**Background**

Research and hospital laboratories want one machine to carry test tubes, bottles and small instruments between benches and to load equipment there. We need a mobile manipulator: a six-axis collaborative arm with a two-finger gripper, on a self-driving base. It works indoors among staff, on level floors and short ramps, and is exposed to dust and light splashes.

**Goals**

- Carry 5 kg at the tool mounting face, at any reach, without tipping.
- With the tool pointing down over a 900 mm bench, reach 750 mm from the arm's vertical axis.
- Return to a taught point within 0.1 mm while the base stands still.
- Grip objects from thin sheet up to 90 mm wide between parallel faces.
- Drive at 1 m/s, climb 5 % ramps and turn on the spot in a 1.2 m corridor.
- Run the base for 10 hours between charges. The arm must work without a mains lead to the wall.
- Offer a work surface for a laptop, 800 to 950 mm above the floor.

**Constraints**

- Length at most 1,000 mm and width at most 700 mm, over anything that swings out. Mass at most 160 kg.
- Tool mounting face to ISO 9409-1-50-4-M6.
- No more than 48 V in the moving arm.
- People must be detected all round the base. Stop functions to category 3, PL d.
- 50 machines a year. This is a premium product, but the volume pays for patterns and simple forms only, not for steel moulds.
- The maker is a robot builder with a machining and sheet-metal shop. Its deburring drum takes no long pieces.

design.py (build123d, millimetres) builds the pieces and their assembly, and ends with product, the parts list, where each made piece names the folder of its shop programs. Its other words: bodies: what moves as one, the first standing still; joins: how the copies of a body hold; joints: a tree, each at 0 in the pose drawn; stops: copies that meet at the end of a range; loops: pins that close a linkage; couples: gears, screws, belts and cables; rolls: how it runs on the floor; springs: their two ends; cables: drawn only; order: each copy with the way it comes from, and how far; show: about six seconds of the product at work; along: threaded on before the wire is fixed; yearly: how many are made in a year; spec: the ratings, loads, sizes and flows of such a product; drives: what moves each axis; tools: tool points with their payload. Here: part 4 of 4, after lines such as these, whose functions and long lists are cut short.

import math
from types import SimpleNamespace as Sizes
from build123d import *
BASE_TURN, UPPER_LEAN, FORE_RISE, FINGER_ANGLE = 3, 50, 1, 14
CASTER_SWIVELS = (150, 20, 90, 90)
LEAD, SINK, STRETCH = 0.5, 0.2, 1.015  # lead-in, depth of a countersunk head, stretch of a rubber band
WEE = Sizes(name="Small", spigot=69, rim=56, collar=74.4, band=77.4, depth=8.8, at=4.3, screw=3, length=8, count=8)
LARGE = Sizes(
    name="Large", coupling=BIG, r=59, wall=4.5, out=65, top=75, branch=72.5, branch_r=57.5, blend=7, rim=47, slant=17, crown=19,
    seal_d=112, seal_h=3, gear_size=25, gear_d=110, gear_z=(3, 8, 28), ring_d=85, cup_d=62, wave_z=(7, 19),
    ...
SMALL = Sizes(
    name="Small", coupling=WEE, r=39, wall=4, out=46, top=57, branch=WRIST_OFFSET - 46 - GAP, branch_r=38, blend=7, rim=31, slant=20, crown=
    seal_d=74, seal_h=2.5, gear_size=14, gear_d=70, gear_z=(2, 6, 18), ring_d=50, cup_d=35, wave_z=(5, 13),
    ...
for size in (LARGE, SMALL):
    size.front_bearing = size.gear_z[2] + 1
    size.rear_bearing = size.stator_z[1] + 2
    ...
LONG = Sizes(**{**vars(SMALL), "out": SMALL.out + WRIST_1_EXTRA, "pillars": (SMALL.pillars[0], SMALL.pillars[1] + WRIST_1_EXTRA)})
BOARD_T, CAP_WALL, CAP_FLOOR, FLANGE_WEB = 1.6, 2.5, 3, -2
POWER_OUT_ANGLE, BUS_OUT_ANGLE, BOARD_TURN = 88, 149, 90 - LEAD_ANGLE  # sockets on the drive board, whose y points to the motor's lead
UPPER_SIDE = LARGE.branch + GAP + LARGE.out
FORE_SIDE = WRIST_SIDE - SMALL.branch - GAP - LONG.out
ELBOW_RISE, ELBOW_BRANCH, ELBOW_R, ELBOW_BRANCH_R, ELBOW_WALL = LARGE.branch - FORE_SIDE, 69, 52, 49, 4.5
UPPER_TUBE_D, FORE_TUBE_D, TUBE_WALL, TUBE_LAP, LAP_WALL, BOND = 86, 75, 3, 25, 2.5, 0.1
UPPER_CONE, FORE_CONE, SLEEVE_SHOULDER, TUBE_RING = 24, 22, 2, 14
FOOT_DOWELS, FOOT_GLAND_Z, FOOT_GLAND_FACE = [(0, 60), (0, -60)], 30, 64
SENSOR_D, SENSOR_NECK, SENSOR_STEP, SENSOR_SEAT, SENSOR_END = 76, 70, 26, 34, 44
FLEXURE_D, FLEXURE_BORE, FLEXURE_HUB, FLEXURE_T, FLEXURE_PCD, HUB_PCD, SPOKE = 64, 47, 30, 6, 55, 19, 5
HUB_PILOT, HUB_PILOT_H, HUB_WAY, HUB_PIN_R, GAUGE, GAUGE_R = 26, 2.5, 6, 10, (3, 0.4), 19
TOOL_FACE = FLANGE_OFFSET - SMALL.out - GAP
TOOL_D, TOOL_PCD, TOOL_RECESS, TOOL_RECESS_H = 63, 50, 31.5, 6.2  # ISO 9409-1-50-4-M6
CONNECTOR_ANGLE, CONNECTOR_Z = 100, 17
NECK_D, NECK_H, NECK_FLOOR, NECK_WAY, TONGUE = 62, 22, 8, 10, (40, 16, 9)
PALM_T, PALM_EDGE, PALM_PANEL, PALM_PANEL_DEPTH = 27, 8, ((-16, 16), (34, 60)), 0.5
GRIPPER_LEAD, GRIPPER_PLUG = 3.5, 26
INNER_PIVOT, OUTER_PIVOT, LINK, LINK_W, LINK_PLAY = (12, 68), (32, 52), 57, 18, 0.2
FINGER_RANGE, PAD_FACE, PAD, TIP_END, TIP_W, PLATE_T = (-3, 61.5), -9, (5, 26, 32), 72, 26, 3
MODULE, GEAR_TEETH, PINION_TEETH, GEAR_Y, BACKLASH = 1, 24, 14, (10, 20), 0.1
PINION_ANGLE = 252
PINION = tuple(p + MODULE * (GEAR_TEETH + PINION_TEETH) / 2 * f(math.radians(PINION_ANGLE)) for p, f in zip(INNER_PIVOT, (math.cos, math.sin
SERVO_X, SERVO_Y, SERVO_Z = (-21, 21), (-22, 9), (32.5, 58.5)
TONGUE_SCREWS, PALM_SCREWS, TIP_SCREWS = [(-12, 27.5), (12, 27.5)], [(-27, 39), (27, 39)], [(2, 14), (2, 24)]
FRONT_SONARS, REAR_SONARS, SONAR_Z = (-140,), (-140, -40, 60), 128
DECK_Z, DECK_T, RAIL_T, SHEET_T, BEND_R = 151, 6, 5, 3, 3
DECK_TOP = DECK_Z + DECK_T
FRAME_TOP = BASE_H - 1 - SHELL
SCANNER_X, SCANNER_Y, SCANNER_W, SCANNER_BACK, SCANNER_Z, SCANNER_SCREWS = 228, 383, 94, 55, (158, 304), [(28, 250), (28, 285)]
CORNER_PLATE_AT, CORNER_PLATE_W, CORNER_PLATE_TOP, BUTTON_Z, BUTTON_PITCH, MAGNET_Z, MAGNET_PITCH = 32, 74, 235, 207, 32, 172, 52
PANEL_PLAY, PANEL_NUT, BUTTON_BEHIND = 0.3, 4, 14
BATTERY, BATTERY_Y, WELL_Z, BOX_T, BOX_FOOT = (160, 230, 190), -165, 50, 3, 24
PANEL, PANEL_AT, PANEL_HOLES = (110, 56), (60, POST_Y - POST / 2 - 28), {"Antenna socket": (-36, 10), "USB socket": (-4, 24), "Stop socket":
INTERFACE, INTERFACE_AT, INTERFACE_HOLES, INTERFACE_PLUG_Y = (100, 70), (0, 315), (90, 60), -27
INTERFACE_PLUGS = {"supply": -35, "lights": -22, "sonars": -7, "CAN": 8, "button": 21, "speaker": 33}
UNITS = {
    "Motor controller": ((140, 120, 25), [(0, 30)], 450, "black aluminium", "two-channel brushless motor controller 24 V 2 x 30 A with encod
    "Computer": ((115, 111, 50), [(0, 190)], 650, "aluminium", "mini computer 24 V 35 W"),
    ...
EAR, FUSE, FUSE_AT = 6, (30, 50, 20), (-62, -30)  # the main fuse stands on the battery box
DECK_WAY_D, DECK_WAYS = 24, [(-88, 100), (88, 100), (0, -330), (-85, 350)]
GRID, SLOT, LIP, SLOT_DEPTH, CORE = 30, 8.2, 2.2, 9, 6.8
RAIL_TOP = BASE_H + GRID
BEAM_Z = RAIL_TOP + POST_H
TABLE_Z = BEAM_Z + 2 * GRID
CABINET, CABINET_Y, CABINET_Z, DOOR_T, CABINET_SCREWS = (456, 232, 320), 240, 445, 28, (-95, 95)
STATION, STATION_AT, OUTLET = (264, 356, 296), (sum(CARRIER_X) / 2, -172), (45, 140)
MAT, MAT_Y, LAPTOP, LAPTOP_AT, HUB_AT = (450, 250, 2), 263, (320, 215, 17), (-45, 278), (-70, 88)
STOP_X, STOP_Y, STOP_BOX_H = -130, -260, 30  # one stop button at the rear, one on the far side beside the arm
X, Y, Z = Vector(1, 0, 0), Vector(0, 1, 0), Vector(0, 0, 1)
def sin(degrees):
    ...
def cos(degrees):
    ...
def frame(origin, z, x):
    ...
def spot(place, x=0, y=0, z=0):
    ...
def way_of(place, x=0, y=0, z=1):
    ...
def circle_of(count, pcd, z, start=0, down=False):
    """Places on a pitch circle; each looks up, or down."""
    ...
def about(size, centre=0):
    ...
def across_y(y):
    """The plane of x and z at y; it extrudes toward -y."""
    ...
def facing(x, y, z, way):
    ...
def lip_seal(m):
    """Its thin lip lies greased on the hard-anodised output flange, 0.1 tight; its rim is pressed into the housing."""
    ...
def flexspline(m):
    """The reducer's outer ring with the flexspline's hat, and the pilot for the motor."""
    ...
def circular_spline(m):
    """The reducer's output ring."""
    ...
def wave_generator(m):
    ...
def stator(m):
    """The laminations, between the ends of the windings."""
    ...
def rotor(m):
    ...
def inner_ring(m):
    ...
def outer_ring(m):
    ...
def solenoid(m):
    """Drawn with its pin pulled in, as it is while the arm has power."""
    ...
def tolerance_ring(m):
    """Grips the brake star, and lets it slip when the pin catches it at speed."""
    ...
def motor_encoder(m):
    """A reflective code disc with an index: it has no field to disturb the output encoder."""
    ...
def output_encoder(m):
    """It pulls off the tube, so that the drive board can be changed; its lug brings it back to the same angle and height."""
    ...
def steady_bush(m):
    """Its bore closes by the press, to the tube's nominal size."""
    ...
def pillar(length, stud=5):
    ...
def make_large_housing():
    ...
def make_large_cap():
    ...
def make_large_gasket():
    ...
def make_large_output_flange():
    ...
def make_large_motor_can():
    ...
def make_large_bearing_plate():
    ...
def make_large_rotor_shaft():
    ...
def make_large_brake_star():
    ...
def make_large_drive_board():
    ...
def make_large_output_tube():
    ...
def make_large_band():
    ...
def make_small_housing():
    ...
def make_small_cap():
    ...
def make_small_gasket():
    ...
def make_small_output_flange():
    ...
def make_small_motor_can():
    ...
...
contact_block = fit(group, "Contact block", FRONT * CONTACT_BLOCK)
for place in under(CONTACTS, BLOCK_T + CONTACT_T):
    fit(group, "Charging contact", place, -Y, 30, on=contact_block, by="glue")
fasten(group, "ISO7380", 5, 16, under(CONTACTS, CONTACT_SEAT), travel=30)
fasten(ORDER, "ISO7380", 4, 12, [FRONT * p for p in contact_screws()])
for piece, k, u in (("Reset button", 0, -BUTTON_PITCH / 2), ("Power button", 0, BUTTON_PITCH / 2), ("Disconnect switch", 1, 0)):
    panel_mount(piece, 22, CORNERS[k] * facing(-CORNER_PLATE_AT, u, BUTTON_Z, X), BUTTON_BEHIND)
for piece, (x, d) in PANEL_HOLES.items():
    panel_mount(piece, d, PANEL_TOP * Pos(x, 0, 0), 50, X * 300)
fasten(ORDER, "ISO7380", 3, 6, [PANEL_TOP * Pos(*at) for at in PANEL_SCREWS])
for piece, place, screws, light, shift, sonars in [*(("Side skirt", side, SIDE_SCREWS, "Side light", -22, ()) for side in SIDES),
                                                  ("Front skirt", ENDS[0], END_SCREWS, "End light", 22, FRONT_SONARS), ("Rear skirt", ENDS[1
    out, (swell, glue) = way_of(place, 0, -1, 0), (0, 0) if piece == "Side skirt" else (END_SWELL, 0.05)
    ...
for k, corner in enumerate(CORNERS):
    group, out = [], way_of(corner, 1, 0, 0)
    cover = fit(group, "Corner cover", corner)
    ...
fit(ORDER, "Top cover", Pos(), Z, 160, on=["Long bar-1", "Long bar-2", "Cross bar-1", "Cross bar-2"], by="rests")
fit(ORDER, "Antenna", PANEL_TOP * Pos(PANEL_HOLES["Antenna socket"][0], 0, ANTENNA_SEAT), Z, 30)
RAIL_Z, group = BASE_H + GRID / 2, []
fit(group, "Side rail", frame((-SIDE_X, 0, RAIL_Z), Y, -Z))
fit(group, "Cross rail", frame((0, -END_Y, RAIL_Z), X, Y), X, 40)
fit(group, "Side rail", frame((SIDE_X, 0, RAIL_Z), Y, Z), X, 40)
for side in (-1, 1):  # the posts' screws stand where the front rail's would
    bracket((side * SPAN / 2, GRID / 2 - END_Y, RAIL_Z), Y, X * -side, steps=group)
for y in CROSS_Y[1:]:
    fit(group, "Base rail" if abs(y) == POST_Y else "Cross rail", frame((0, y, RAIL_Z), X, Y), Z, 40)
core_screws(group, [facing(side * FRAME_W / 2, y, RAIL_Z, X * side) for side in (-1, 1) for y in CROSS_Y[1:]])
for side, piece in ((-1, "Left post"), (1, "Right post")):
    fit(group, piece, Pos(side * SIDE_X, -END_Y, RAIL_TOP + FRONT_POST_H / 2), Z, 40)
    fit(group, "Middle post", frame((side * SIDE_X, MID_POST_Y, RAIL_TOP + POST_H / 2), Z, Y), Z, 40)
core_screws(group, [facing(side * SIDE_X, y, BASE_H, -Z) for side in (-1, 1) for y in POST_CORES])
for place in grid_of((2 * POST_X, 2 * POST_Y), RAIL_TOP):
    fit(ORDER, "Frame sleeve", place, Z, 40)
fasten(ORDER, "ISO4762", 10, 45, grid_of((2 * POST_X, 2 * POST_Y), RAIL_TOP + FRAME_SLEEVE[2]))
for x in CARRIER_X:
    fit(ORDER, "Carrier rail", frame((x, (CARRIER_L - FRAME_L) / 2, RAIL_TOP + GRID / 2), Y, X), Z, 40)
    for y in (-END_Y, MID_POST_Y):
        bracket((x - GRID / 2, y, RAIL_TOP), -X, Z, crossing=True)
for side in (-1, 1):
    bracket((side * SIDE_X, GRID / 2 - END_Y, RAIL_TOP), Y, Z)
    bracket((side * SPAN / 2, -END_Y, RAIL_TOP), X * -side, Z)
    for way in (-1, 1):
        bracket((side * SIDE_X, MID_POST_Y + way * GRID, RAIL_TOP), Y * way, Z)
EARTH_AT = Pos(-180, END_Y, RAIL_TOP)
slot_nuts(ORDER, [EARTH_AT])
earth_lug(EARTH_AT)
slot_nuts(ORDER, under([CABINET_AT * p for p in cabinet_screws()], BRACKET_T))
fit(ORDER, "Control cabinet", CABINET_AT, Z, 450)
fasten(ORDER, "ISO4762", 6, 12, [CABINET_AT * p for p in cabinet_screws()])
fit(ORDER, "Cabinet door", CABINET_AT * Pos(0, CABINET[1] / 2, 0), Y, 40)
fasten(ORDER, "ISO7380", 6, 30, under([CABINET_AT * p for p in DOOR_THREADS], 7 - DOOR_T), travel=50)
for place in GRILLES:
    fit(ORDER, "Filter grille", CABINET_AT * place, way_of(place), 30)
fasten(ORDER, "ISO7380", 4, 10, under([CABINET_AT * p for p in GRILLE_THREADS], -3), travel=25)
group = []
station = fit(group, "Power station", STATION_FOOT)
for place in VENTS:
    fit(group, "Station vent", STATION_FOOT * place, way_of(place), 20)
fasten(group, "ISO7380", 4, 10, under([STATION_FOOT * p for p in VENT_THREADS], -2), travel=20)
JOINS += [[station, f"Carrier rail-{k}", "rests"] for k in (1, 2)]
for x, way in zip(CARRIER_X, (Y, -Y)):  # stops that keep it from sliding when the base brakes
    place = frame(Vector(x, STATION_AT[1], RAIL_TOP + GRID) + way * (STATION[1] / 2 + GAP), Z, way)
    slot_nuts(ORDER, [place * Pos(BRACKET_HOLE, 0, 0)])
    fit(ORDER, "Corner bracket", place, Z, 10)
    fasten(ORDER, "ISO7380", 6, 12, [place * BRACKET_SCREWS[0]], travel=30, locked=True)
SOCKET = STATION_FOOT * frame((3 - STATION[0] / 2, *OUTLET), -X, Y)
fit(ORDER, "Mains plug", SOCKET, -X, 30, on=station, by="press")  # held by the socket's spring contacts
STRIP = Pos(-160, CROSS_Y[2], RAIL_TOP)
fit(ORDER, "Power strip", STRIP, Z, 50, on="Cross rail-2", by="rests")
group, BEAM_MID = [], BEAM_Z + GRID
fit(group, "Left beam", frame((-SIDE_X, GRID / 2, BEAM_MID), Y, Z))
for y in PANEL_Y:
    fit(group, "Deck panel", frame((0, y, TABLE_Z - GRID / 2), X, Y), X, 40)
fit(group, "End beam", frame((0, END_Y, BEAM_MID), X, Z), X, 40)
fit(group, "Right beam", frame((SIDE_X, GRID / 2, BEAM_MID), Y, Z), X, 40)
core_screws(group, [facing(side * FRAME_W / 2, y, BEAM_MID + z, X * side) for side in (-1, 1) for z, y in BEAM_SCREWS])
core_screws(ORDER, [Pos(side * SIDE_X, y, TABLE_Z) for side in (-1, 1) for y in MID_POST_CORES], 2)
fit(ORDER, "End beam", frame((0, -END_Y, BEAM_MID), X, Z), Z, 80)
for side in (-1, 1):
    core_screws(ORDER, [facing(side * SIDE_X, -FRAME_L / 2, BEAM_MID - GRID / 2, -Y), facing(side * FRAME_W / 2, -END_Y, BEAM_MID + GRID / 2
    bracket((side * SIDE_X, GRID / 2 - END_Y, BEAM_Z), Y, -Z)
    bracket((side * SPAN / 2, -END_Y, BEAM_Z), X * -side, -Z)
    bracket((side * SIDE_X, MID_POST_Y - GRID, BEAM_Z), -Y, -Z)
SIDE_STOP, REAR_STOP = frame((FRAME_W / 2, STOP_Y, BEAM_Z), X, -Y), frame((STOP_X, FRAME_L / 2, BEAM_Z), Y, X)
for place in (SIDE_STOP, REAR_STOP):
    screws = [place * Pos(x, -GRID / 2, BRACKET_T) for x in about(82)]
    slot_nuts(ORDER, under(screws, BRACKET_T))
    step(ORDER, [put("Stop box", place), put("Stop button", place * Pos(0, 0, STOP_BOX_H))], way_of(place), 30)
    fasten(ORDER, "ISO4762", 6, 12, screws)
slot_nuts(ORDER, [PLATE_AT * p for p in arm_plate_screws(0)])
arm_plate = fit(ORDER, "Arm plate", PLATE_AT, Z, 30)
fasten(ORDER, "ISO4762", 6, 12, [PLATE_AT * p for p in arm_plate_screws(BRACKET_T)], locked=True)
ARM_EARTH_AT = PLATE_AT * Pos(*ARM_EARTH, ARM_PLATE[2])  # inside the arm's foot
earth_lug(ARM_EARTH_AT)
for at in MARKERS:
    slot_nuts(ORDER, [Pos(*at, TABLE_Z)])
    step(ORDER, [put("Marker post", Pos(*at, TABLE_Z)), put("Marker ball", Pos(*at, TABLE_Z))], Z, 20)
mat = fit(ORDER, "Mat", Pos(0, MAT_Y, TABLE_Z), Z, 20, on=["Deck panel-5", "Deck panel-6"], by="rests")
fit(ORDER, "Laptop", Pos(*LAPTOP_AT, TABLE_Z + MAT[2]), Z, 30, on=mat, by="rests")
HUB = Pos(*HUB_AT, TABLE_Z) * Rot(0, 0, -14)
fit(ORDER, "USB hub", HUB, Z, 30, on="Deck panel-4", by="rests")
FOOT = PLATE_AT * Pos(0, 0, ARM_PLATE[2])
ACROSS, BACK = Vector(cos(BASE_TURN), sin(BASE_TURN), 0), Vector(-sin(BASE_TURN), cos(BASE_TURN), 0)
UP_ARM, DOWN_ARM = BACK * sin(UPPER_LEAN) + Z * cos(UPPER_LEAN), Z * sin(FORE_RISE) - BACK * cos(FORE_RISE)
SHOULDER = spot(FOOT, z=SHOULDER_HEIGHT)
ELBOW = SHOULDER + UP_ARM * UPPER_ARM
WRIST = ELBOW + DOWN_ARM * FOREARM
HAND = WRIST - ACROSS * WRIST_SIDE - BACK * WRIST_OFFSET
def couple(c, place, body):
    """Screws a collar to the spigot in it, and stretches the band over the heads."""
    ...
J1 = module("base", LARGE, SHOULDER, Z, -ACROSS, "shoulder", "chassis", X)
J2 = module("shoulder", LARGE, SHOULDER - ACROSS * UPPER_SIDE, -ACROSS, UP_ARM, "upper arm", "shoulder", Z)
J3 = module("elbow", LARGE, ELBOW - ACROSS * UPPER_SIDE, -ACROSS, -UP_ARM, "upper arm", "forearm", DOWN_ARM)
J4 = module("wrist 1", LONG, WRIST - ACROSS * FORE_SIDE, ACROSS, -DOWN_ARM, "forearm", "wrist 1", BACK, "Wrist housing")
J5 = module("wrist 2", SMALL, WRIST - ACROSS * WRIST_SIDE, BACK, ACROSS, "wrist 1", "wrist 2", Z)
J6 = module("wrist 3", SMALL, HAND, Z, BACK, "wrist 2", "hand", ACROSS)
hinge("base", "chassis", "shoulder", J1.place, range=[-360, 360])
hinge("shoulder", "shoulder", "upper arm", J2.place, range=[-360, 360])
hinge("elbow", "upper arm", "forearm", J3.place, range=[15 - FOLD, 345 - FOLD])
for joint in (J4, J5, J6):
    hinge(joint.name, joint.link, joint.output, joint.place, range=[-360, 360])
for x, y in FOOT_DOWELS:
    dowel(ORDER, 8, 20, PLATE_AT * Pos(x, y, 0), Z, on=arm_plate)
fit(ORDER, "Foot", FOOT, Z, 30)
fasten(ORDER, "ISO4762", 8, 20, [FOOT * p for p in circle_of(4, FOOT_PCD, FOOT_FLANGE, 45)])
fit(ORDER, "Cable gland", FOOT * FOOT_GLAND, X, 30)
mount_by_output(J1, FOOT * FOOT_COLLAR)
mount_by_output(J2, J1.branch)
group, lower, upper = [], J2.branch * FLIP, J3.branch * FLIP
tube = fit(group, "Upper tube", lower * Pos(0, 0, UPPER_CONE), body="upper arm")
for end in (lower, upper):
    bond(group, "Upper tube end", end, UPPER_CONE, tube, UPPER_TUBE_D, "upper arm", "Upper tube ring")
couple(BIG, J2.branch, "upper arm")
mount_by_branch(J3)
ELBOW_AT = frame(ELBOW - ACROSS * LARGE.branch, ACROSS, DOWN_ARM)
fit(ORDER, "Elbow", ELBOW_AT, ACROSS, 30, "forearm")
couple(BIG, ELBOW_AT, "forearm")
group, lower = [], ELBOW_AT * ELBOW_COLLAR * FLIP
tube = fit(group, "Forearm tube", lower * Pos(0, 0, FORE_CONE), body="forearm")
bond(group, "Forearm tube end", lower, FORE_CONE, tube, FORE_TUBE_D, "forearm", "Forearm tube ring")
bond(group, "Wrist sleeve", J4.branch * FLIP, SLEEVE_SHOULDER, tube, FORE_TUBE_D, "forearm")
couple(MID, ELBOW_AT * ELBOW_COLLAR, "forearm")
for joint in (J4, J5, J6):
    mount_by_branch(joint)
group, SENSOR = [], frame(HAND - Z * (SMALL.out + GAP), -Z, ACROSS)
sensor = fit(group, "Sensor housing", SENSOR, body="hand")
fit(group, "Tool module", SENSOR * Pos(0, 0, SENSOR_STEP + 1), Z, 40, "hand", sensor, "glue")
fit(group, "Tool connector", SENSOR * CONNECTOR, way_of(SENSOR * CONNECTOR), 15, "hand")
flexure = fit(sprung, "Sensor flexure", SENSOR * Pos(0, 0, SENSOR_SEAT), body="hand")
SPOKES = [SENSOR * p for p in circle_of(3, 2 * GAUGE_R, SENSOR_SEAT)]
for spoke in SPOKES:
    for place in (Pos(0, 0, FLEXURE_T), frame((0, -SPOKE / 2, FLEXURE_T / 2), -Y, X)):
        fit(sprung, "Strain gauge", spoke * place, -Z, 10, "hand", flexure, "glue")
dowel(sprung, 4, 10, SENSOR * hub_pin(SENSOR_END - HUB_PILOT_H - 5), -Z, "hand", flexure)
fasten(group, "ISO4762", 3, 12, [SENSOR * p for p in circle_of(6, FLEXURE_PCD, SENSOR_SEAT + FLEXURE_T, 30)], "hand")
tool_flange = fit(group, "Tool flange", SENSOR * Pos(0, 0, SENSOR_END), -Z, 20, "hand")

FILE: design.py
fasten(group, "ISO10642", 4, 12, [SENSOR * p for p in circle_of(4, HUB_PCD, TOOL_FACE - TOOL_RECESS_H - SINK)], "hand", locked=True)
fit(group, "Flange guard", SENSOR * Pos(0, 0, SENSOR_STEP), -Z, 40, "hand", sensor, "glue")
bring(ORDER, "wrist sensor", group, -Z, 30)
couple(WEE, SENSOR, "hand")

# ---------------------------------------------------------------- gripper
TOOL = SENSOR * Pos(0, 0, TOOL_FACE)
BEHIND = way_of(TOOL, 0, 1, 0)
group = []
neck = fit(group, "Gripper neck", TOOL, body="hand")
dowel(group, 6, 12, TOOL * Pos(0, TOOL_PCD / 2, -6), Z, "hand", neck, "glue")
fasten(group, "ISO7380", 3, 6, [TOOL * p for p in NECK_SCREWS], "hand")
bring(ORDER, "gripper neck", group, -Z, 20)
fasten(ORDER, "ISO4762", 6, 16, [TOOL * p for p in circle_of(4, TOOL_PCD, NECK_FLOOR, 45)], "hand", travel=45)

fit(ORDER, "Gripper socket", TOOL * NECK_CONNECTOR, -BEHIND, 15, "hand")


def pivot(x, z, angle=0, y=0):
    """A place on a pivot of the gripper: its z along the pivot, its x at that angle from the tool's axis toward +x."""
    return TOOL * frame((x, y, z), Y, (sin(angle), 0, cos(angle)))


gripper, front_steps = [], []
back = fit(gripper, "Gripper back", TOOL, body="hand")
front = fit(front_steps, "Gripper front", TOOL, body="hand")
gears = {}
for side, name in ((1, "left"), (-1, "right")):
    angle, (inner_x, inner_z), (outer_x, outer_z) = side * FINGER_ANGLE, INNER_PIVOT, OUTER_PIVOT
    inner, outer, finger, group = pivot(side * inner_x, inner_z, angle), pivot(side * outer_x, outer_z, angle), f"{name} finger", []
    fit(gripper, "Gear bush", inner * Pos(0, 0, GEAR_Y[1] + LINK_PLAY), -BEHIND, 30, "hand", back, "press")
    fit(front_steps, "Gear bush", inner * Pos(0, 0, -SLOT_HALF - 5), BEHIND, 30, "hand", front, "press")
    dowel(gripper, 5, 30, outer * Pos(0, 0, -14), -BEHIND, "hand", back)
    knuckle = TOOL * Rot(0, 0, 90 - side * 90) * Pos(inner_x + LINK * sin(FINGER_ANGLE), 0, inner_z + LINK * cos(FINGER_ANGLE))
    cheeks = [knuckle * across_y(y).location for y in (SLOT_HALF + PLATE_T, -SLOT_HALF)][::side]
    tip = fit(group, "Fingertip", knuckle * across_y(0).location, body=finger)
    fit(group, "Finger pad", knuckle * frame((PAD_FACE, 0, TIP_END - PAD[2] / 2), X, Y), way_of(knuckle, -1, 0, 0), 10, finger, tip, "glue")
    cheek = fit(group, "Finger plate", cheeks[0], BEHIND, 10, finger)
    pins = [dowel(group, 5, 24, place * Pos(LINK, 0, -12), -BEHIND, finger, cheek) for place in (inner, outer)]
    gears[name] = fit(group, "Gear shaft", inner * Rot(0, 0, TOOTH_PHASE), body=f"{name} inner link", way=BEHIND)
    inner_link = fit(group, "Inner link", inner, -BEHIND, 40, f"{name} inner link")
    fit(group, "Cross pin", inner * facing(0, -7, 0, Y), way_of(inner, 0, -side, 0), 24, f"{name} inner link", [inner_link, gears[name]], "press")
    fit(group, "Outer link", outer, -BEHIND, 40, f"{name} outer link")
    fit(group, "Finger plate", cheeks[1], -BEHIND, 10, finger, pins, "press")
    fasten(group, "ISO7380", 3, 8, [knuckle * facing(x, y * (SLOT_HALF + PLATE_T), z, Y * y) for y in (-1, 1) for x, z in TIP_SCREWS], finger, locked=True)
    bring(gripper, finger, group, -BEHIND, 50)
    hinge("grip" if side > 0 else "right grip", "hand", f"{name} inner link", inner, **({"range": [a - FINGER_ANGLE for a in FINGER_RANGE]} if side > 0 else {}))
    hinge(f"{name} outer link", "hand", f"{name} outer link", outer)
    hinge(finger, f"{name} inner link", finger, inner * Pos(LINK, 0, 0))
    LOOPS.append({"between": [finger, f"{name} outer link"], "at": list(spot(outer, LINK)), "axis": list(BEHIND)})
MESH = 90 - PINION_ANGLE  # from the left gear toward the pinion, measured as the links' angles are
PINION_TURN = MESH + 180 - (FINGER_ANGLE + TOOTH_PHASE - MESH) * GEAR_TEETH / PINION_TEETH + 180 / PINION_TEETH
step(gripper, servo := [put("Servo case", TOOL, "hand"), put("Servo pinion", pivot(*PINION, PINION_TURN), "pinion")], -BEHIND, 50)
bring(gripper, "gripper front", front_steps, -BEHIND, 40)
fasten(gripper, "ISO4762", 3, 25, [TOOL * facing(x, 9 - PALM_T, z, -Y) for x, z in PALM_SCREWS], "hand", travel=45)
bring(ORDER, "gripper", gripper, -Z, 30)
fasten(ORDER, "ISO4762", 4, 35, [TOOL * facing(x, 9 - PALM_T, z, -Y) for x, z in TONGUE_SCREWS], "hand", travel=55)
fit(ORDER, "Gripper plug", TOOL * NECK_CONNECTOR, -BEHIND, 15, "hand")
hinge("pinion", "hand", "pinion", pivot(*PINION, y=5))
COUPLES += [{"follows": "right grip", "drive": "grip", "ratio": -1, "between": [gears["right"], gears["left"]]},
            {"follows": "pinion", "drive": "grip", "ratio": -GEAR_TEETH / PINION_TEETH, "between": [servo[1], gears["left"]]}]
DRIVES.append({"joint": "grip", "by": servo, "rated": 8, "peak": 18.5, "speed": 45})  # what it can give; its own limit is set to 7 N m

# 230 V, 8 A: power station > fused power strip > control box and laptop.
# Earth: control box > a lug on the frame, and a core of the arm cable > a lug on the arm's plate.
# 48 V, 12 A peak: control box > arm cable > foot > power pair from drive board to drive board (6 A in the wrist) > tool module. The RS-485 pair
#   runs beside it. Each drive board: three half bridges > phase lead > stator (15 A peak in the large joints, 3 A in the small); a switch that is
#   off unless it is driven > coil lead > brake solenoid; thermistors in the winding and at the bridges, which lower the current when hot.
#   A magnetic head of 14 bit reads the output's ring and tells which turn of the rotor it is; an optical head reads the rotor's disc, and its index
#   is the joint's home, to 20 bit through the reducer.
# 24 V, 2 A: tool module > tool connector; the module also reads the six strain gauges.
# 24 V, 3.5 A peak: control box > the laptop's hub, where the RS-485 pair joins it > lead along the arm > plug at the gripper's neck > servo.
#   The lead's loops allow half a turn each way; for more it is unplugged.
# 24 V, 63 A on 10 mm2: battery > fuse 80 A > plug > disconnect switch > breaker 63 A > two safety contactors in series > motor controller > both
#   gearmotors (11 A rated and 29 A peak each; phases, encoder and brake in one cable). Black leads return to the plug, by way of the motor
#   controller; the cables of the small loads hold both poles.
# Charging: socket > breaker 16 A; docking contacts > charge relay > breaker 40 A. The safety PLC closes the relay only while the base stands docked
#   and the charger's voltage is on the contacts; otherwise they are dead.
# 24 V, 4.5 A: breakers > regulator > computer, router, safety PLC and interface board (lights, sonars, loudspeaker, power button). USB: both cameras.
# Stop circuit, two channels: both stop buttons in series > stop socket > safety PLC, which also reads both scanners and the reset button and holds
#   both contactors' coils; the buttons' second pairs open the control box's stop input.
# Interlock, two channels each way: stop socket <> control box. The base drives only while the arm is parked; the arm works only while the base is
#   braked and the scanners' fields are free, and its safety limits keep 5 kg at full reach to 1 m/s and 1 m/s2.
POWER, BUS = 1, -1  # the side of a joint that each lead keeps to


def through_output(joint, d, side):
    """From the socket on top of the board, over and down through the output tube. The power socket lies flat, and its plug passes the tube."""
    m, shift, top = joint.m, side * (d / 2 + 0.1), joint.m.board_z + BOARD_T
    if side == POWER:
        plug, points, arch = POWER_OUT_ANGLE, [(m.out_r, 4 - 1.5 * m.power_d, top + 2.2), (m.out_r, 4 + 5.5 * d, top + 2.2)], top + 2.2 + 8 * d
    else:
        plug, points, arch = BUS_OUT_ANGLE, [(m.plug_r, 0, top), (m.plug_r, 0, top + 18)], top + 18
    return [*((joint.link, spot(joint.place * Rot(0, 0, plug), *p)) for p in points), (joint.link, spot(joint.place, 0, shift, arch)), (joint.output, spot(joint.place, 0, shift, FLANGE_WEB))]


def through_branch(joint, d, side):
    """From the socket on top of the board, through its notch, past the motor can and into the branch."""
    m = joint.m
    mouth, y, z = m.notch[0] - 1, m.notch[1] / 4, m.board_z + BOARD_T + 2.2
    past = mouth + 3 * m.power_d + 1
    rest = [(m.branch, 2, z)] if m is LONG else [(past, y, z), (past, d / 2 + 0.1, m.out)]
    return [(joint.link, spot(joint.place, x, side * y, z)) for x, y, z in [(mouth - 1.5 * d, y, z), *rest]]


for thick, thin, finish, side in ((LARGE.power_d, SMALL.power_d, "red rubber", POWER), (2.5, 2.5, "orange rubber", BUS)):
    cable(thick, finish, [spot(FOOT * FOOT_GLAND, 0, 0, -8) + Y * side * 2, spot(FOOT, 0, -side * 2, FOOT_GLAND_Z), *through_output(J1, thick, side)[::-1]])
    cable(thick, finish, [*through_branch(J1, thick, side), *through_output(J2, thick, side)[::-1]])
    cable(thick, finish, [*through_branch(J2, thick, side), *through_branch(J3, thick, side)[::-1]])
    cable(thin, finish, [*through_output(J3, thin, side), ("forearm", spot(ELBOW_AT, 0, side * 2, ELBOW_RISE)), ("forearm", spot(J4.branch, 0, side * 3, -70)), *through_branch(J4, thin, side)[::-1]])
    for joint, following in ((J4, J5), (J5, J6)):
        cable(thin, finish, [*through_output(joint, thin, side), *through_branch(following, thin, side)[::-1]])
    cable(thin, finish, [*through_output(J6, thin, side), ("hand", spot(SENSOR, side * 2, 0, SENSOR_STEP - 4))])
cable(2.2, "black rubber", [spot(TOOL * NECK_CONNECTOR, z=-6), *(spot(TOOL, 0, y, NECK_H / 2 + z) for y, z in ((-7.5, 0), (0, 0), (0, 7.5))), spot(TOOL, z=SERVO_Z[0])], "hand")
cable(2, "black rubber", [spot(SENSOR * CONNECTOR, z=-6), spot(SENSOR * CONNECTOR, z=-20), spot(SENSOR * Rot(0, 0, CONNECTOR_ANGLE), 14, 0, SENSOR_STEP - 4)], "hand")
for spoke in SPOKES:
    for y, z, past in ((GAUGE[0] / 2, FLEXURE_T + GAUGE[1], 6), (-SPOKE / 2 - GAUGE[1], FLEXURE_T / 2, -6)):
        cable(0.6, "red rubber", [spot(spoke, 0, y, z), spot(spoke, 0, past, z), spot(spoke, 0, past, SENSOR_STEP + 1 - SENSOR_SEAT)], "hand")


def tie(d, on, centre, along, side, body):
    """Ties the gripper's lead to a link, and gives the lead's way through it."""
    bought(piece := f"Cable tie {d}", "cable tie 4 wide", 1.2, "black plastic")
    ORDER.append({"put": [name := put(piece, frame(centre, along, side), body)], "in_place": "tied"})
    JOINS.append([name, on, "tie"])
    return [(body, centre + side * (d + GRIPPER_LEAD) / 2 + along * end) for end in (-7, 7)]


UNDER_ARM, ON_TOP = BACK * cos(UPPER_LEAN) - Z * sin(UPPER_LEAN), ACROSS * sin(20) + ACROSS.cross(-DOWN_ARM) * cos(20)
UPPER_FOOT, UPPER_HEAD, FORE_FOOT, FORE_HEAD = SHOULDER - ACROSS * UPPER_SIDE, ELBOW - ACROSS * UPPER_SIDE, ELBOW - ACROSS * FORE_SIDE, WRIST - ACROSS * FORE_SIDE
UPPER_RING = LARGE.branch + UPPER_CONE + TUBE_RING / 2
cable(GRIPPER_LEAD, "black rubber", [
    spot(HUB, 65, -8, 9), spot(HUB, 115, -8, 5), (30, -40, TABLE_Z + 3), (-90, -70, TABLE_Z + 3), (-170, -130, TABLE_Z + 3), (-165, -210, TABLE_Z + 12), (-100, -200, TABLE_Z + 60),
    *(("upper arm", UPPER_FOOT + UP_ARM * along + UNDER_ARM * out) for along, out in ((10, 85), (LARGE.branch, 64))),
    *tie(UPPER_TUBE_D + 4, "Upper tube ring-1", UPPER_FOOT + UP_ARM * UPPER_RING, UP_ARM, UNDER_ARM, "upper arm"),
    *tie(UPPER_TUBE_D + 4, "Upper tube ring-2", UPPER_HEAD - UP_ARM * UPPER_RING, UP_ARM, UNDER_ARM, "upper arm"),
    ("upper arm", UPPER_HEAD - UP_ARM * LARGE.branch + UNDER_ARM * 64), ("upper arm", UPPER_HEAD + UNDER_ARM * 90 + ACROSS * 30),
    *(("forearm", p) for p in (ELBOW + UNDER_ARM * 75 + ACROSS * 80, ELBOW + ACROSS * 95 + DOWN_ARM * 10, FORE_FOOT + DOWN_ARM * 45 + ON_TOP * 58 + ACROSS * 12, FORE_FOOT + DOWN_ARM * (ELBOW_BRANCH + 3) + ON_TOP * 54)),
    *tie(FORE_TUBE_D + 4, "Forearm tube ring-1", FORE_FOOT + DOWN_ARM * (ELBOW_BRANCH + FORE_CONE + TUBE_RING / 2), DOWN_ARM, ON_TOP, "forearm"),
    *tie(WEE.band, "Small band-1", FORE_HEAD - DOWN_ARM * (SMALL.branch - WEE.depth / 2), DOWN_ARM, ON_TOP, "forearm"),
    *(("forearm", FORE_HEAD + ACROSS * x + DOWN_ARM * y + Z * z) for x, y, z in ((24, 0, 44), (34, 44, 30), (38, 47, -26), (22, 12, -52))),
    ("wrist 1", WRIST - ACROSS * 60 - Z * 60), ("wrist 2", HAND + ACROSS * 45 + BACK * 75 - Z * 115),
    *(("hand", spot(TOOL * NECK_CONNECTOR, z=GRIPPER_PLUG + z)) for z in (18, 0))])


def terminal(name, k=0, copy=0):
    """The k-th terminal from the middle, on top of a unit."""
    (_, length, height), places, *_ = UNITS[name]
    return Vector(places[copy][0] + 7 * k, places[copy][1] + length / 2 - 9, DECK_TOP + height + 6)


def loom(d, finish, start, height, *rest):
    """Up from a terminal, along at that height by way of places (x, y), and down to the first point that has a height of its own."""
    own = next(k for k, p in enumerate(rest) if len(tuple(p)) == 3)
    cable(d, finish, [start, *((*tuple(p)[:2], height) for p in (start, *rest[: own + 1])), *rest[own:]])


def board_plug(name):
    return Vector(INTERFACE_AT[0] + INTERFACE_PLUGS[name], INTERFACE_AT[1] + INTERFACE_PLUG_Y, DECK_TOP + 10 + BOARD_T)


RED, DARK, DATA = "red rubber", "black rubber", "grey rubber"
CELL_PLUS, CELL_MINUS = (Vector(x, BATTERY_Y + y, BATTERY_TOP) for x, y in BATTERY_LEADS)
FUSE_IN, FUSE_OUT = (spot(PLUG * Pos(*FUSE_AT), x, FUSE[1] / 2 - 9, FUSE[2] + 6) for x in about(8))
loom(7, RED, CELL_PLUS, 310, FUSE_IN)
loom(7, RED, FUSE_OUT, 302, spot(PLUG, POLES[0], -17, PLUG_SIZE[2]))
loom(7, DARK, CELL_MINUS, 292, spot(PLUG, POLES[1], -17, PLUG_SIZE[2]))
PLUS, MINUS = (spot(PLUG, x, 12, PLUG_SIZE[2]) for x in POLES)
SWITCH_BACK = spot(CORNERS[1], -CORNER_PLATE_AT - SHEET_T - BUTTON_BEHIND, 0, BUTTON_Z)
loom(7, RED, PLUS, 300, (-112, 90), SWITCH_BACK + Vector(68, -4, 4), SWITCH_BACK + Z * 4)
loom(7, RED, terminal("Breakers", -4), 288, (-124, -250), SWITCH_BACK + Vector(56, -4, -4), SWITCH_BACK - Z * 4)
SOCKET_BACK = [spot(CHARGE_SOCKET, -PLUG_SIZE[0] / 2, y, z - DECK_TOP) for y, z in CHARGE_WAYS]
loom(5, RED, terminal("Breakers", -2), 280, (-134, -250), (-134, 334, CHARGE_WAYS[0][1]), spot(CORNERS[1], -58, *CHARGE_WAYS[0]), SOCKET_BACK[0])
loom(5, DARK, terminal("Motor controller", -5), 306, (-104, 110), (-104, 324, CHARGE_WAYS[1][1]), spot(CORNERS[1], -54, *CHARGE_WAYS[1]), SOCKET_BACK[1])
loom(7, DARK, MINUS, 296, terminal("Motor controller", -2))
loom(4, DARK, terminal("Motor controller", -3), 268, terminal("Regulator", -4))
loom(7, RED, terminal("Breakers", 4), 296, (60, -270), terminal("Safety contactor", -2, 1))
loom(7, RED, terminal("Safety contactor", 0, 1), 285, terminal("Safety contactor", 0))
loom(7, RED, terminal("Safety contactor", -2), 288, terminal("Motor controller", 0))
loom(4, RED, terminal("Breakers", 0), 275, terminal("Regulator", -3))
loom(5, RED, terminal("Breakers", 2), 255, terminal("Charge relay", 0))
loom(3, DATA, terminal("Safety PLC", 4), 272, (115, -60), (115, -260), terminal("Charge relay", 1))
for finish, start, height, contact, dy in ((RED, terminal("Charge relay", -1), 240, CONTACTS[0], -6), (DARK, terminal("Motor controller", -4), 303, CONTACTS[1], 6)):
    loom(5, finish, start, height, (0, DECK_WAYS[2][1] + dy, contact.position.Z), spot(contact, z=2.7 - CONTACT_SEAT))
cable(1.5, DATA, [(40, 40, FRAME_TOP), (40, 40, 290), (95, 70, 250), (40, 115, 230), (0, 128.5, 230), (0, 128.5, DECK_TOP + 6)])  # the cover's antistatic lead
for side, (x, y), turn in zip((-1, 1), DECK_WAYS, ("right", "left")):
    loom(8, DARK, terminal("Motor controller", side * 6), 235, (x, y, DECK_Z - 20), (x, y + 35, AXLE_Z), (f"{turn} swing arm", (x, 30, AXLE_Z)))  # its loop gives with the wheel
for k, (name, height) in enumerate((("Router", 240), ("Computer", 250), ("Safety PLC", 280))):
    loom(4, DARK, terminal("Regulator", k - 1), height, terminal(name, -2))
loom(4, DARK, terminal("Regulator", 2), 232, (-90, 120), (-85, 270), board_plug("supply"))
loom(4, DATA, terminal("Computer", 0), 245, board_plug("CAN"))
loom(4, DATA, terminal("Computer", 2), 255, terminal("Router", 2))
loom(4, DATA, terminal("Computer", 4), 240, terminal("Motor controller", 3))
for piece, start in zip(PANEL_HOLES, (terminal("Router", 0), terminal("Computer", 6), terminal("Safety PLC", 0))):
    end = spot(PANEL_TOP, PANEL_HOLES[piece][0], 0, -SHEET_T - SOCKET_BEHIND[piece])
    cable(4, DATA, [start, (start.X, start.Y, 285), (end.X, end.Y, 295), end])
for k, side in enumerate((-1, 1)):
    loom(2.5, DATA, terminal("Safety PLC", k + 1), 280 + 6 * k, terminal("Safety contactor", 3, k))
    top = spot(SCANNERS[k], -38, 0, SCANNER_Z[1])
    loom(5, "yellow rubber", terminal("Safety PLC", side * 3), 308, (side * 115, side * 270), (side * 115, side * 345), (side * 150, top.Y, 330), top + Z * 26, top)
    socket = FRONT * camera_place(side) * Pos(CAMERA_SOCKET, 0, 0)
    loom(4, DATA, terminal("Computer", side - 5), 270 + 5 * k, (side * 40, -290), (side * 7, DECK_WAYS[2][1], socket.position.Z), spot(socket, z=-45), spot(socket, z=-CAMERA_PLUG))
RESET_BACK, POWER_BACK = (spot(CORNERS[0], -CORNER_PLATE_AT - SHEET_T - BUTTON_BEHIND, u, BUTTON_Z) for u in about(BUTTON_PITCH))
loom(3, DATA, terminal("Safety PLC", -1), 298, (130, -260), (130, -345, BUTTON_Z), RESET_BACK)
loom(3, DATA, board_plug("button"), 292, (207, 240), (207, -290, BUTTON_Z), POWER_BACK)
loom(3, DARK, board_plug("speaker"), 266, (110, 250), (110, -280), terminal("Loudspeaker"))
for place, x, lane in ((SIDES[0], -308, [(-100, 255), (-208, 255)]), (SIDES[1], -308, [(120, 250), (120, -255), (208, -255)]), (ENDS[0], 157, [(120, 250), (122, -335)]), (ENDS[1], 157, [(-110, 350)])):
    inside = spot(place, x, 6, 195)
    loom(2.5, RED, board_plug("lights"), 272, *lane, inside, spot(place, x, -30, 195), spot(place * Pos(x, 0, 0) * light_place(), 0, 12, 4))
for place, sonars, way in ((ENDS[0], FRONT_SONARS, DECK_WAYS[2]), (ENDS[1], REAR_SONARS, DECK_WAYS[3])):
    for x in sonars:
        tail = spot(place, x, -46, SONAR_Z)
        loom(2.5, DARK, board_plug("sonars"), 258, *([(-100, 250), (-100, -290)] if way[1] < 0 else []), (*way, 144), spot(place, math.copysign(min(abs(x), 90), x), -24, 144), tail)

# In the frame: the arm's cable with its spare length coiled on the power station, mains cords, stop circuit and the laptop's leads
STATION_TOP, BOX_FLOOR = RAIL_TOP + GRID + STATION[2], CABINET_Z
COIL = [(20 + (78 - k / 2) * cos(45 * k), -215 + (92 - k / 2) * sin(45 * k), STATION_TOP + 6 + 1.2 * k) for k in range(24)]
cable(9, DARK, [spot(FOOT * FOOT_GLAND, z=20), spot(FOOT * FOOT_GLAND, z=70), (190, -120, TABLE_Z + 8), (262, -110, TABLE_Z + 8), (262, -110, BEAM_Z - 25), (150, -250, BEAM_Z - 50), *COIL[::-1],
                (110, -60, STATION_TOP + 8), (110, 60, STATION_TOP + 8), (110, 60, RAIL_TOP + 110), (60, 100, RAIL_TOP + 20), (60, 200, RAIL_TOP + 12), (60, 200, BOX_FLOOR)])
cable(7, "white rubber", [spot(SOCKET, z=38), spot(SOCKET, z=75), (-222, -130, 490), (-250, -185, 415), (-262, -265, 412), (-262, -205, 400), spot(STRIP, -60, 0, 15)])
cable(7, DARK, [spot(STRIP, 30, 0, 30), spot(STRIP, 30, 0, 75), (-150, -217, 552), (-150, -372, 620), (-50, -372, 625), (10, -372, 530), (-30, -372, 430), (-90, -330, 392), (-88, -120, 392),
                (-150, -60, RAIL_TOP + 25), (-140, 110, RAIL_TOP + 12), (-140, 200, RAIL_TOP + 12), (-140, 200, BOX_FLOOR)])
cable(5, DARK, [spot(STRIP, 0, 0, 30), spot(STRIP, 0, 0, 60), (-190, -40, 450), (-150, -10, 700), (-190, 10, 790), (-245, 10, 795), (-245, 60, TABLE_Z + 12), (-215, 190, TABLE_Z + 12), (LAPTOP_AT[0] - LAPTOP[0] / 2, 205, TABLE_Z + 8)])
cable(4, DARK, [spot(HUB, -65, 0, 9), spot(HUB, -100, 0, 9), (-170, 150, TABLE_Z + 8), (-170, LAPTOP_AT[1] - LAPTOP[1] / 2, TABLE_Z + 8)])
cable(4, DARK, [spot(HUB, 65, 4, 9), spot(HUB, 120, 4, 6), (150, 20, TABLE_Z + 8), (256, 20, TABLE_Z + 8), (256, 20, BEAM_Z - 20), (-100, 40, BEAM_Z - 25), (-170, 20, 560), (-120, 60, 430), (-110, 210, RAIL_TOP + 20), (-110, 210, BOX_FLOOR)])
EARTH = "green and yellow rubber"
cable(3, EARTH, [(-130, 330, BOX_FLOOR), (-130, 330, RAIL_TOP + 30), spot(EARTH_AT, 45, 0, 3), spot(EARTH_AT, 20, 0, 3)])
cable(2.5, EARTH, [spot(FOOT * FOOT_GLAND, 0, 0, -8) - Z * 3, spot(FOOT, 44, 0, FOOT_GLAND_Z - 3), spot(ARM_EARTH_AT, 34, 0, 3), spot(ARM_EARTH_AT, 20, 0, 3)])
STOP_PLUG = spot(PANEL_TOP, PANEL_HOLES["Stop socket"][0], 0, 3)
BELOW_BEAM, ABOVE_RAIL = BEAM_Z - 46, RAIL_TOP + 25
cable(5, DARK, [spot(SIDE_STOP, 0, 28, 16), (246, STOP_Y, BELOW_BEAM), (246, 406, BELOW_BEAM), (STOP_X + 16, 406, BELOW_BEAM), spot(REAR_STOP, 16, 28, 16)])
for x, last in ((0, [(-100, 300, ABOVE_RAIL), (-100, 300, BOX_FLOOR)]), (-16, [(STOP_PLUG.X - 3, STOP_PLUG.Y, ABOVE_RAIL), STOP_PLUG - X * 3])):
    cable(5, DARK, [spot(REAR_STOP, x, 28, 16), (STOP_X + x, 406, ABOVE_RAIL), *last])
cable(5, DARK, [STOP_PLUG + X * 3, (STOP_PLUG.X + 3, STOP_PLUG.Y, ABOVE_RAIL), (150, 190, ABOVE_RAIL), (150, 190, BOX_FLOOR)])  # the interlock
# The teach pendant's lead hangs beside the control box and ends on top of it
cable(8, DARK, [(-160, 160, BOX_FLOOR), (-160, 160, RAIL_TOP + 20), (-180, 115, RAIL_TOP + 40), (-248, 115, RAIL_TOP + 45), (-244, 175, 560), (-244, 125, 760), (-200, 112, 790), (-150, 150, 790), (-150, 150, CABINET_Z + CABINET[2])])

def copies(name, piece):
    return [place * piece for place in PLACES[name]]


if __name__ == "__main__":
    assembly = Compound(children=[
        *copies("Chassis deck", make_chassis_deck()),  # Chassis deck
        *copies("Battery well", make_battery_well()),  # Battery well
        *copies("Camera bracket", make_camera_bracket()),  # Camera bracket
        *copies("Pivot fork", make_pivot_fork()),  # Pivot fork
        *copies("Chassis post", make_chassis_post()),  # Chassis post
        *copies("Top pad", make_top_pad()),  # Top pad
        *copies("Long bar", make_long_bar()),  # Long bar
        *copies("Cross bar", make_cross_bar()),  # Cross bar
        *copies("Connector panel", make_connector_panel()),  # Connector panel
        *copies("Side skirt rail", make_side_skirt_rail()),  # Side skirt rail
        *copies("End skirt rail", make_end_skirt_rail()),  # End skirt rail
        *copies("Scanner bracket", make_scanner_bracket()),  # Scanner bracket
        *copies("Corner plate", make_corner_plate()),  # Corner plate
        *copies("Switch plate", make_switch_plate()),  # Switch plate
        *copies("Ballast", make_ballast()),  # Ballast
        *copies("Caster plate", make_caster_plate()),  # Caster plate
        *copies("Caster fork", make_caster_fork()),  # Caster fork
        *copies("Caster wheel", make_caster_wheel()),  # Caster wheel
        *copies("Cap screw M6x12, thread lock", make_screw("ISO4762", 6, 12)),  # Cap screw M6x12, thread lock
        *copies("Left swing arm", make_left_swing_arm()),  # Left swing arm
        *copies("Spring seat", make_spring_seat()),  # Spring seat
        *copies("Pivot bush", make_pivot_bush()),  # Pivot bush
        *copies("Gearmotor case", make_gearmotor_case()),  # Gearmotor case
        *copies("Gearmotor shaft", make_gearmotor_shaft()),  # Gearmotor shaft
        *copies("Button screw M5x12, thread lock", make_screw("ISO7380", 5, 12)),  # Button screw M5x12, thread lock
        *copies("Drive hub", make_drive_hub()),  # Drive hub
        *copies("Drive tyre", make_drive_tyre()),  # Drive tyre
        *copies("Wheel washer", make_wheel_washer()),  # Wheel washer
        *copies("Button screw M6x16, thread lock", make_screw("ISO7380", 6, 16)),  # Button screw M6x16, thread lock
        *copies("Stop bolt", make_stop_bolt()),  # Stop bolt
        *copies("Spring washer", make_spring_washer()),  # Spring washer
        *copies("Stop nut", make_stop_nut()),  # Stop nut
        *copies("Bump buffer", make_bump_buffer()),  # Bump buffer
        *copies("Wheel spring", make_wheel_spring()),  # Wheel spring
        *copies("Pivot pin", make_pivot_pin()),  # Pivot pin
        *copies("Clip", make_clip()),  # Clip
        *copies("Right swing arm", make_right_swing_arm()),  # Right swing arm
        *copies("Grommet 24", make_grommet(24)),  # Grommet 24
        *copies("Grommet 10", make_grommet(10)),  # Grommet 10
        *copies("Battery", make_battery()),  # Battery
        *copies("Battery box", make_battery_box()),  # Battery box
        *copies("Battery pad", make_battery_pad()),  # Battery pad
        *copies("Main fuse", unit("Main fuse")),  # Main fuse
        *copies("Cap screw M4x6, thread lock", make_screw("ISO4762", 4, 6)),  # Cap screw M4x6, thread lock
        *copies("Cap screw M5x8, thread lock", make_screw("ISO4762", 5, 8)),  # Cap screw M5x8, thread lock
        *copies("Battery plug", make_battery_plug()),  # Battery plug
        *copies("Button screw M3x16", make_screw("ISO7380", 3, 16)),  # Button screw M3x16
        *copies("Charging socket", make_charging_socket()),  # Charging socket
        *copies("Motor controller", unit("Motor controller")),  # Motor controller
        *copies("Computer", unit("Computer")),  # Computer
        *copies("Router", unit("Router")),  # Router
        *copies("Safety PLC", unit("Safety PLC")),  # Safety PLC
        *copies("Regulator", unit("Regulator")),  # Regulator
        *copies("Safety contactor", unit("Safety contactor")),  # Safety contactor
        *copies("Charge relay", unit("Charge relay")),  # Charge relay
        *copies("Breakers", unit("Breakers")),  # Breakers
        *copies("Loudspeaker", unit("Loudspeaker")),  # Loudspeaker
        *copies("Pillar 10", pillar(10)),  # Pillar 10
        *copies("Interface board", make_interface_board()),  # Interface board
        *copies("Button screw M3x6", make_screw("ISO7380", 3, 6)),  # Button screw M3x6
        *copies("Scanner body", make_scanner_body()),  # Scanner body
        *copies("Scanner window", make_scanner_window()),  # Scanner window
        *copies("Button screw M5x10, thread lock", make_screw("ISO7380", 5, 10)),  # Button screw M5x10, thread lock
        *copies("Depth camera", make_depth_camera()),  # Depth camera
        *copies("Camera plug", make_camera_plug()),  # Camera plug
        *copies("Contact block", make_contact_block()),  # Contact block
        *copies("Charging contact", make_charging_contact()),  # Charging contact
        *copies("Button screw M5x16", make_screw("ISO7380", 5, 16)),  # Button screw M5x16
        *copies("Button screw M4x12", make_screw("ISO7380", 4, 12)),  # Button screw M4x12
        *copies("Reset button", make_push_button()),  # Reset button
        *copies("Panel nut 22", make_panel_nut(22)),  # Panel nut 22
        *copies("Power button", make_push_button()),  # Power button
        *copies("Disconnect switch", make_disconnect_switch()),  # Disconnect switch
        *copies("Antenna socket", make_antenna_socket()),  # Antenna socket
        *copies("Panel nut 10", make_panel_nut(10)),  # Panel nut 10
        *copies("USB socket", make_panel_socket()),  # USB socket
        *copies("Panel nut 24", make_panel_nut(24)),  # Panel nut 24
        *copies("Stop socket", make_panel_socket()),  # Stop socket
        *copies("Side skirt", make_side_skirt()),  # Side skirt
        *copies("Button screw M5x8", make_screw("ISO7380", 5, 8)),  # Button screw M5x8
        *copies("Side light", make_side_light()),  # Side light
        *copies("Front skirt", make_front_skirt()),  # Front skirt
        *copies("End light", make_end_light()),  # End light
        *copies("Sonar", make_sonar()),  # Sonar
        *copies("Rear skirt", make_rear_skirt()),  # Rear skirt
        *copies("Corner cover", make_corner_cover()),  # Corner cover
        *copies("Magnet", make_magnet()),  # Magnet
        *copies("Top cover", make_top_cover()),  # Top cover
        *copies("Antenna", make_antenna()),  # Antenna
        *copies("Side rail", make_side_rail()),  # Side rail
        *copies("Cross rail", make_cross_rail()),  # Cross rail
        *copies("Slot nut", make_slot_nut()),  # Slot nut
        *copies("Corner bracket", make_corner_bracket()),  # Corner bracket
        *copies("Button screw M6x12, thread lock", make_screw("ISO7380", 6, 12)),  # Button screw M6x12, thread lock
        *copies("Base rail", make_base_rail()),  # Base rail
        *copies("Cap screw M8x35", make_screw("ISO4762", 8, 35)),  # Cap screw M8x35
        *copies("Left post", make_left_post()),  # Left post
        *copies("Middle post", make_middle_post()),  # Middle post
        *copies("Right post", make_right_post()),  # Right post
        *copies("Frame sleeve", make_frame_sleeve()),  # Frame sleeve
        *copies("Cap screw M10x45", make_screw("ISO4762", 10, 45)),  # Cap screw M10x45
        *copies("Carrier rail", make_carrier_rail()),  # Carrier rail
        *copies("Earth lock washer", make_earth_lock_washer()),  # Earth lock washer
        *copies("Earth lug", make_earth_lug()),  # Earth lug
        *copies("Cap screw M6x10", make_screw("ISO4762", 6, 10)),  # Cap screw M6x10
        *copies("Control cabinet", make_control_cabinet()),  # Control cabinet
        *copies("Cap screw M6x12", make_screw("ISO4762", 6, 12)),  # Cap screw M6x12
        *copies("Cabinet door", make_cabinet_door()),  # Cabinet door
        *copies("Button screw M6x30", make_screw("ISO7380", 6, 30)),  # Button screw M6x30
        *copies("Filter grille", make_filter_grille()),  # Filter grille
        *copies("Button screw M4x10", make_screw("ISO7380", 4, 10)),  # Button screw M4x10
        *copies("Power station", make_power_station()),  # Power station
        *copies("Station vent", make_station_vent()),  # Station vent
        *copies("Mains plug", make_mains_plug()),  # Mains plug
        *copies("Power strip", make_power_strip()),  # Power strip
        *copies("Left beam", make_left_beam()),  # Left beam
        *copies("Deck panel", make_deck_panel()),  # Deck panel
        *copies("End beam", make_end_beam()),  # End beam
        *copies("Right beam", make_right_beam()),  # Right beam
        *copies("Cap screw M8x65", make_screw("ISO4762", 8, 65)),  # Cap screw M8x65
        *copies("Stop box", make_stop_box()),  # Stop box
        *copies("Stop button", make_stop_button()),  # Stop button
        *copies("Arm plate", make_arm_plate()),  # Arm plate
        *copies("Marker post", make_marker_post()),  # Marker post
        *copies("Marker ball", make_marker_ball()),  # Marker ball
        *copies("Mat", make_mat()),  # Mat
        *copies("Laptop", make_laptop()),  # Laptop
        *copies("USB hub", make_usb_hub()),  # USB hub
        *copies("Large housing", make_large_housing()),  # Large housing
        *copies("Large motor can", make_large_motor_can()),  # Large motor can
        *copies("Large stator", stator(LARGE)),  # Large stator
        *copies("Large bearing inner ring", inner_ring(LARGE)),  # Large bearing inner ring
        *copies("Large bearing outer ring", outer_ring(LARGE)),  # Large bearing outer ring
        *copies("Large rotor shaft", make_large_rotor_shaft()),  # Large rotor shaft
        *copies("Large rotor", rotor(LARGE)),  # Large rotor
        *copies("Large bearing plate", make_large_bearing_plate()),  # Large bearing plate
        *copies("Large wave generator", wave_generator(LARGE)),  # Large wave generator
        *copies("Large flexspline", flexspline(LARGE)),  # Large flexspline
        *copies("Large circular spline", circular_spline(LARGE)),  # Large circular spline
        *copies("Cap screw M4x30, thread lock", make_screw("ISO4762", 4, 30)),  # Cap screw M4x30, thread lock
        *copies("Large lip seal", lip_seal(LARGE)),  # Large lip seal
        *copies("Large output flange", make_large_output_flange()),  # Large output flange
        *copies("Cap screw M4x12, thread lock", make_screw("ISO4762", 4, 12)),  # Cap screw M4x12, thread lock
        *copies("Large steady bush", steady_bush(LARGE)),  # Large steady bush
        *copies("Large output tube", make_large_output_tube()),  # Large output tube
        *copies("Large brake solenoid", solenoid(LARGE)),  # Large brake solenoid
        *copies("Cap screw M3x6, thread lock", make_screw("ISO4762", 3, 6)),  # Cap screw M3x6, thread lock
        *copies("Pillar 25", pillar(25)),  # Pillar 25
        *copies("Large tolerance ring", tolerance_ring(LARGE)),  # Large tolerance ring
        *copies("Large brake star", make_large_brake_star()),  # Large brake star
        *copies("Large motor encoder", motor_encoder(LARGE)),  # Large motor encoder
        *copies("Large drive board", make_large_drive_board()),  # Large drive board
        *copies("Large output encoder", output_encoder(LARGE)),  # Large output encoder
        *copies("Pillar 20", pillar(20)),  # Pillar 20
        *copies("Wrist housing", make_wrist_housing()),  # Wrist housing
        *copies("Small motor can", make_small_motor_can()),  # Small motor can
        *copies("Small stator", stator(SMALL)),  # Small stator
        *copies("Small bearing inner ring", inner_ring(SMALL)),  # Small bearing inner ring
        *copies("Small bearing outer ring", outer_ring(SMALL)),  # Small bearing outer ring
        *copies("Small rotor shaft", make_small_rotor_shaft()),  # Small rotor shaft
        *copies("Small rotor", rotor(SMALL)),  # Small rotor
        *copies("Small bearing plate", make_small_bearing_plate()),  # Small bearing plate
        *copies("Small wave generator", wave_generator(SMALL)),  # Small wave generator
        *copies("Small flexspline", flexspline(SMALL)),  # Small flexspline
        *copies("Small circular spline", circular_spline(SMALL)),  # Small circular spline
        *copies("Cap screw M3x20, thread lock", make_screw("ISO4762", 3, 20)),  # Cap screw M3x20, thread lock
        *copies("Small lip seal", lip_seal(SMALL)),  # Small lip seal
        *copies("Small output flange", make_small_output_flange()),  # Small output flange
        *copies("Cap screw M3x10, thread lock", make_screw("ISO4762", 3, 10)),  # Cap screw M3x10, thread lock
        *copies("Small steady bush", steady_bush(SMALL)),  # Small steady bush
        *copies("Small output tube", make_small_output_tube()),  # Small output tube
        *copies("Small brake solenoid", solenoid(SMALL)),  # Small brake solenoid
        *copies("Cap screw M2x6, thread lock", make_screw("ISO4762", 2, 6)),  # Cap screw M2x6, thread lock
        *copies("Small tolerance ring", tolerance_ring(SMALL)),  # Small tolerance ring
        *copies("Small brake star", make_small_brake_star()),  # Small brake star
        *copies("Small motor encoder", motor_encoder(SMALL)),  # Small motor encoder
        *copies("Small drive board", make_small_drive_board()),  # Small drive board
        *copies("Small output encoder", output_encoder(SMALL)),  # Small output encoder
        *copies("Pillar 42", pillar(42)),  # Pillar 42
        *copies("Small housing", make_small_housing()),  # Small housing
        *copies("Pillar 15", pillar(15)),  # Pillar 15
        *copies("Dowel 8x20", make_dowel(8, 20)),  # Dowel 8x20
        *copies("Foot", make_foot()),  # Foot
        *copies("Cap screw M8x20", make_screw("ISO4762", 8, 20)),  # Cap screw M8x20
        *copies("Cable gland", make_cable_gland()),  # Cable gland
        *copies("Countersunk screw M4x10, thread lock", make_screw("ISO10642", 4, 10)),  # Countersunk screw M4x10, thread lock
        *copies("Large band", make_large_band()),  # Large band
        *copies("Large gasket", make_large_gasket()),  # Large gasket
        *copies("Large cap", make_large_cap()),  # Large cap
        *copies("Button screw M3x8", make_screw("ISO7380", 3, 8)),  # Button screw M3x8
        *copies("Upper tube", make_upper_tube()),  # Upper tube
        *copies("Upper tube end", make_upper_tube_end()),  # Upper tube end
        *copies("Dowel 4x6", make_dowel(4, 6)),  # Dowel 4x6
        *copies("Upper tube ring", make_upper_tube_ring()),  # Upper tube ring
        *copies("Elbow", make_elbow()),  # Elbow
        *copies("Forearm tube", make_forearm_tube()),  # Forearm tube
        *copies("Forearm tube end", make_forearm_tube_end()),  # Forearm tube end
        *copies("Forearm tube ring", make_forearm_tube_ring()),  # Forearm tube ring
        *copies("Wrist sleeve", make_wrist_sleeve()),  # Wrist sleeve
        *copies("Forearm band", make_forearm_band()),  # Forearm band
        *copies("Countersunk screw M3x8, thread lock", make_screw("ISO10642", 3, 8)),  # Countersunk screw M3x8, thread lock
        *copies("Small band", make_small_band()),  # Small band
        *copies("Small gasket", make_small_gasket()),  # Small gasket
        *copies("Small cap", make_small_cap()),  # Small cap
        *copies("Sensor housing", make_sensor_housing()),  # Sensor housing
        *copies("Tool module", make_tool_module()),  # Tool module
        *copies("Tool connector", make_tool_connector()),  # Tool connector
        *copies("Sensor flexure", make_sensor_flexure()),  # Sensor flexure
        *copies("Strain gauge", make_strain_gauge()),  # Strain gauge
        *copies("Dowel 4x10", make_dowel(4, 10)),  # Dowel 4x10
        *copies("Cap screw M3x12", make_screw("ISO4762", 3, 12)),  # Cap screw M3x12
        *copies("Tool flange", make_tool_flange()),  # Tool flange
        *copies("Countersunk screw M4x12, thread lock", make_screw("ISO10642", 4, 12)),  # Countersunk screw M4x12, thread lock
        *copies("Flange guard", make_flange_guard()),  # Flange guard
        *copies("Gripper neck", make_gripper_neck()),  # Gripper neck
        *copies("Dowel 6x12", make_dowel(6, 12)),  # Dowel 6x12
        *copies("Cap screw M6x16", make_screw("ISO4762", 6, 16)),  # Cap screw M6x16
        *copies("Gripper socket", make_gripper_socket()),  # Gripper socket
        *copies("Gripper back", make_gripper_back()),  # Gripper back
        *copies("Gripper front", make_gripper_front()),  # Gripper front
        *copies("Gear bush", make_gear_bush()),  # Gear bush
        *copies("Dowel 5x30", make_dowel(5, 30)),  # Dowel 5x30
        *copies("Fingertip", make_fingertip()),  # Fingertip
        *copies("Finger pad", make_finger_pad()),  # Finger pad
        *copies("Finger plate", make_finger_plate()),  # Finger plate
        *copies("Dowel 5x24", make_dowel(5, 24)),  # Dowel 5x24
        *copies("Gear shaft", make_gear_shaft()),  # Gear shaft
        *copies("Inner link", make_inner_link()),  # Inner link
        *copies("Cross pin", make_cross_pin()),  # Cross pin
        *copies("Outer link", make_outer_link()),  # Outer link
        *copies("Button screw M3x8, thread lock", make_screw("ISO7380", 3, 8)),  # Button screw M3x8, thread lock
        *copies("Servo case", make_servo_case()),  # Servo case
        *copies("Servo pinion", make_servo_pinion()),  # Servo pinion
        *copies("Cap screw M3x25", make_screw("ISO4762", 3, 25)),  # Cap screw M3x25
        *copies("Cap screw M4x35", make_screw("ISO4762", 4, 35)),  # Cap screw M4x35
        *copies("Gripper plug", make_gripper_plug()),  # Gripper plug
        *copies("Cable tie 90", make_cable_tie(90)),  # Cable tie 90
        *copies("Cable tie 79", make_cable_tie(79)),  # Cable tie 79
        *copies("Cable tie 77.4", make_cable_tie(77.4)),  # Cable tie 77.4
    ])

product = {
    "name": "Mobile manipulator: six-axis cobot arm with gripper on a mobile base",
    "yearly": 50,
    "pieces": PIECES,
    "bodies": BODIES,
    "joins": JOINS,
    "joints": JOINTS,
    "stops": STOPS,
    "loops": LOOPS,
    "couples": COUPLES,
    "springs": SPRINGS,
    "drives": DRIVES,
    "tools": [{"on": tool_flange, "at": list(TOOL.position), "payload_kg": 5}],
    "rolls": {"along": [0, -1, 0], "wheels": WHEELS},
    "cables": CABLES,
    "order": ORDER,
    "show": [
        {"move": {"roll": 300, **{f"swivel {k}": 90 - swivel for k, swivel in enumerate(CASTER_SWIVELS, 1) if swivel != 90}}, "seconds": 1},
        {"move": {"shoulder": -90, "elbow": 70, "wrist 1": -20, "grip": FINGER_RANGE[1] - FINGER_ANGLE}, "seconds": 1.8},
        {"move": {"grip": -8}, "seconds": 0.7},
        {"move": {"base": 60, "shoulder": -65, "elbow": 60, "wrist 1": -5, "wrist 2": 50, "wrist 3": 120}, "seconds": 1.5},
        {"move": {"base": 0, "shoulder": 0, "elbow": 0, "wrist 1": 0, "wrist 2": 0, "wrist 3": 0, "grip": 0}, "seconds": 1.5},
    ],
    # Base 78.3 kg, arm 20.6, control box 12, power station 16, laptop 2, gripper 0.7; frame and deck are estimated at 24.
    # The volts are the arm's and the hours the base's; the base runs on 24 V and the top module on 230 V
    "spec": {"grams": 153600, "volts": 48, "run_hours": 10, "mates": [[tool_flange, "PCD 50"]]},
}
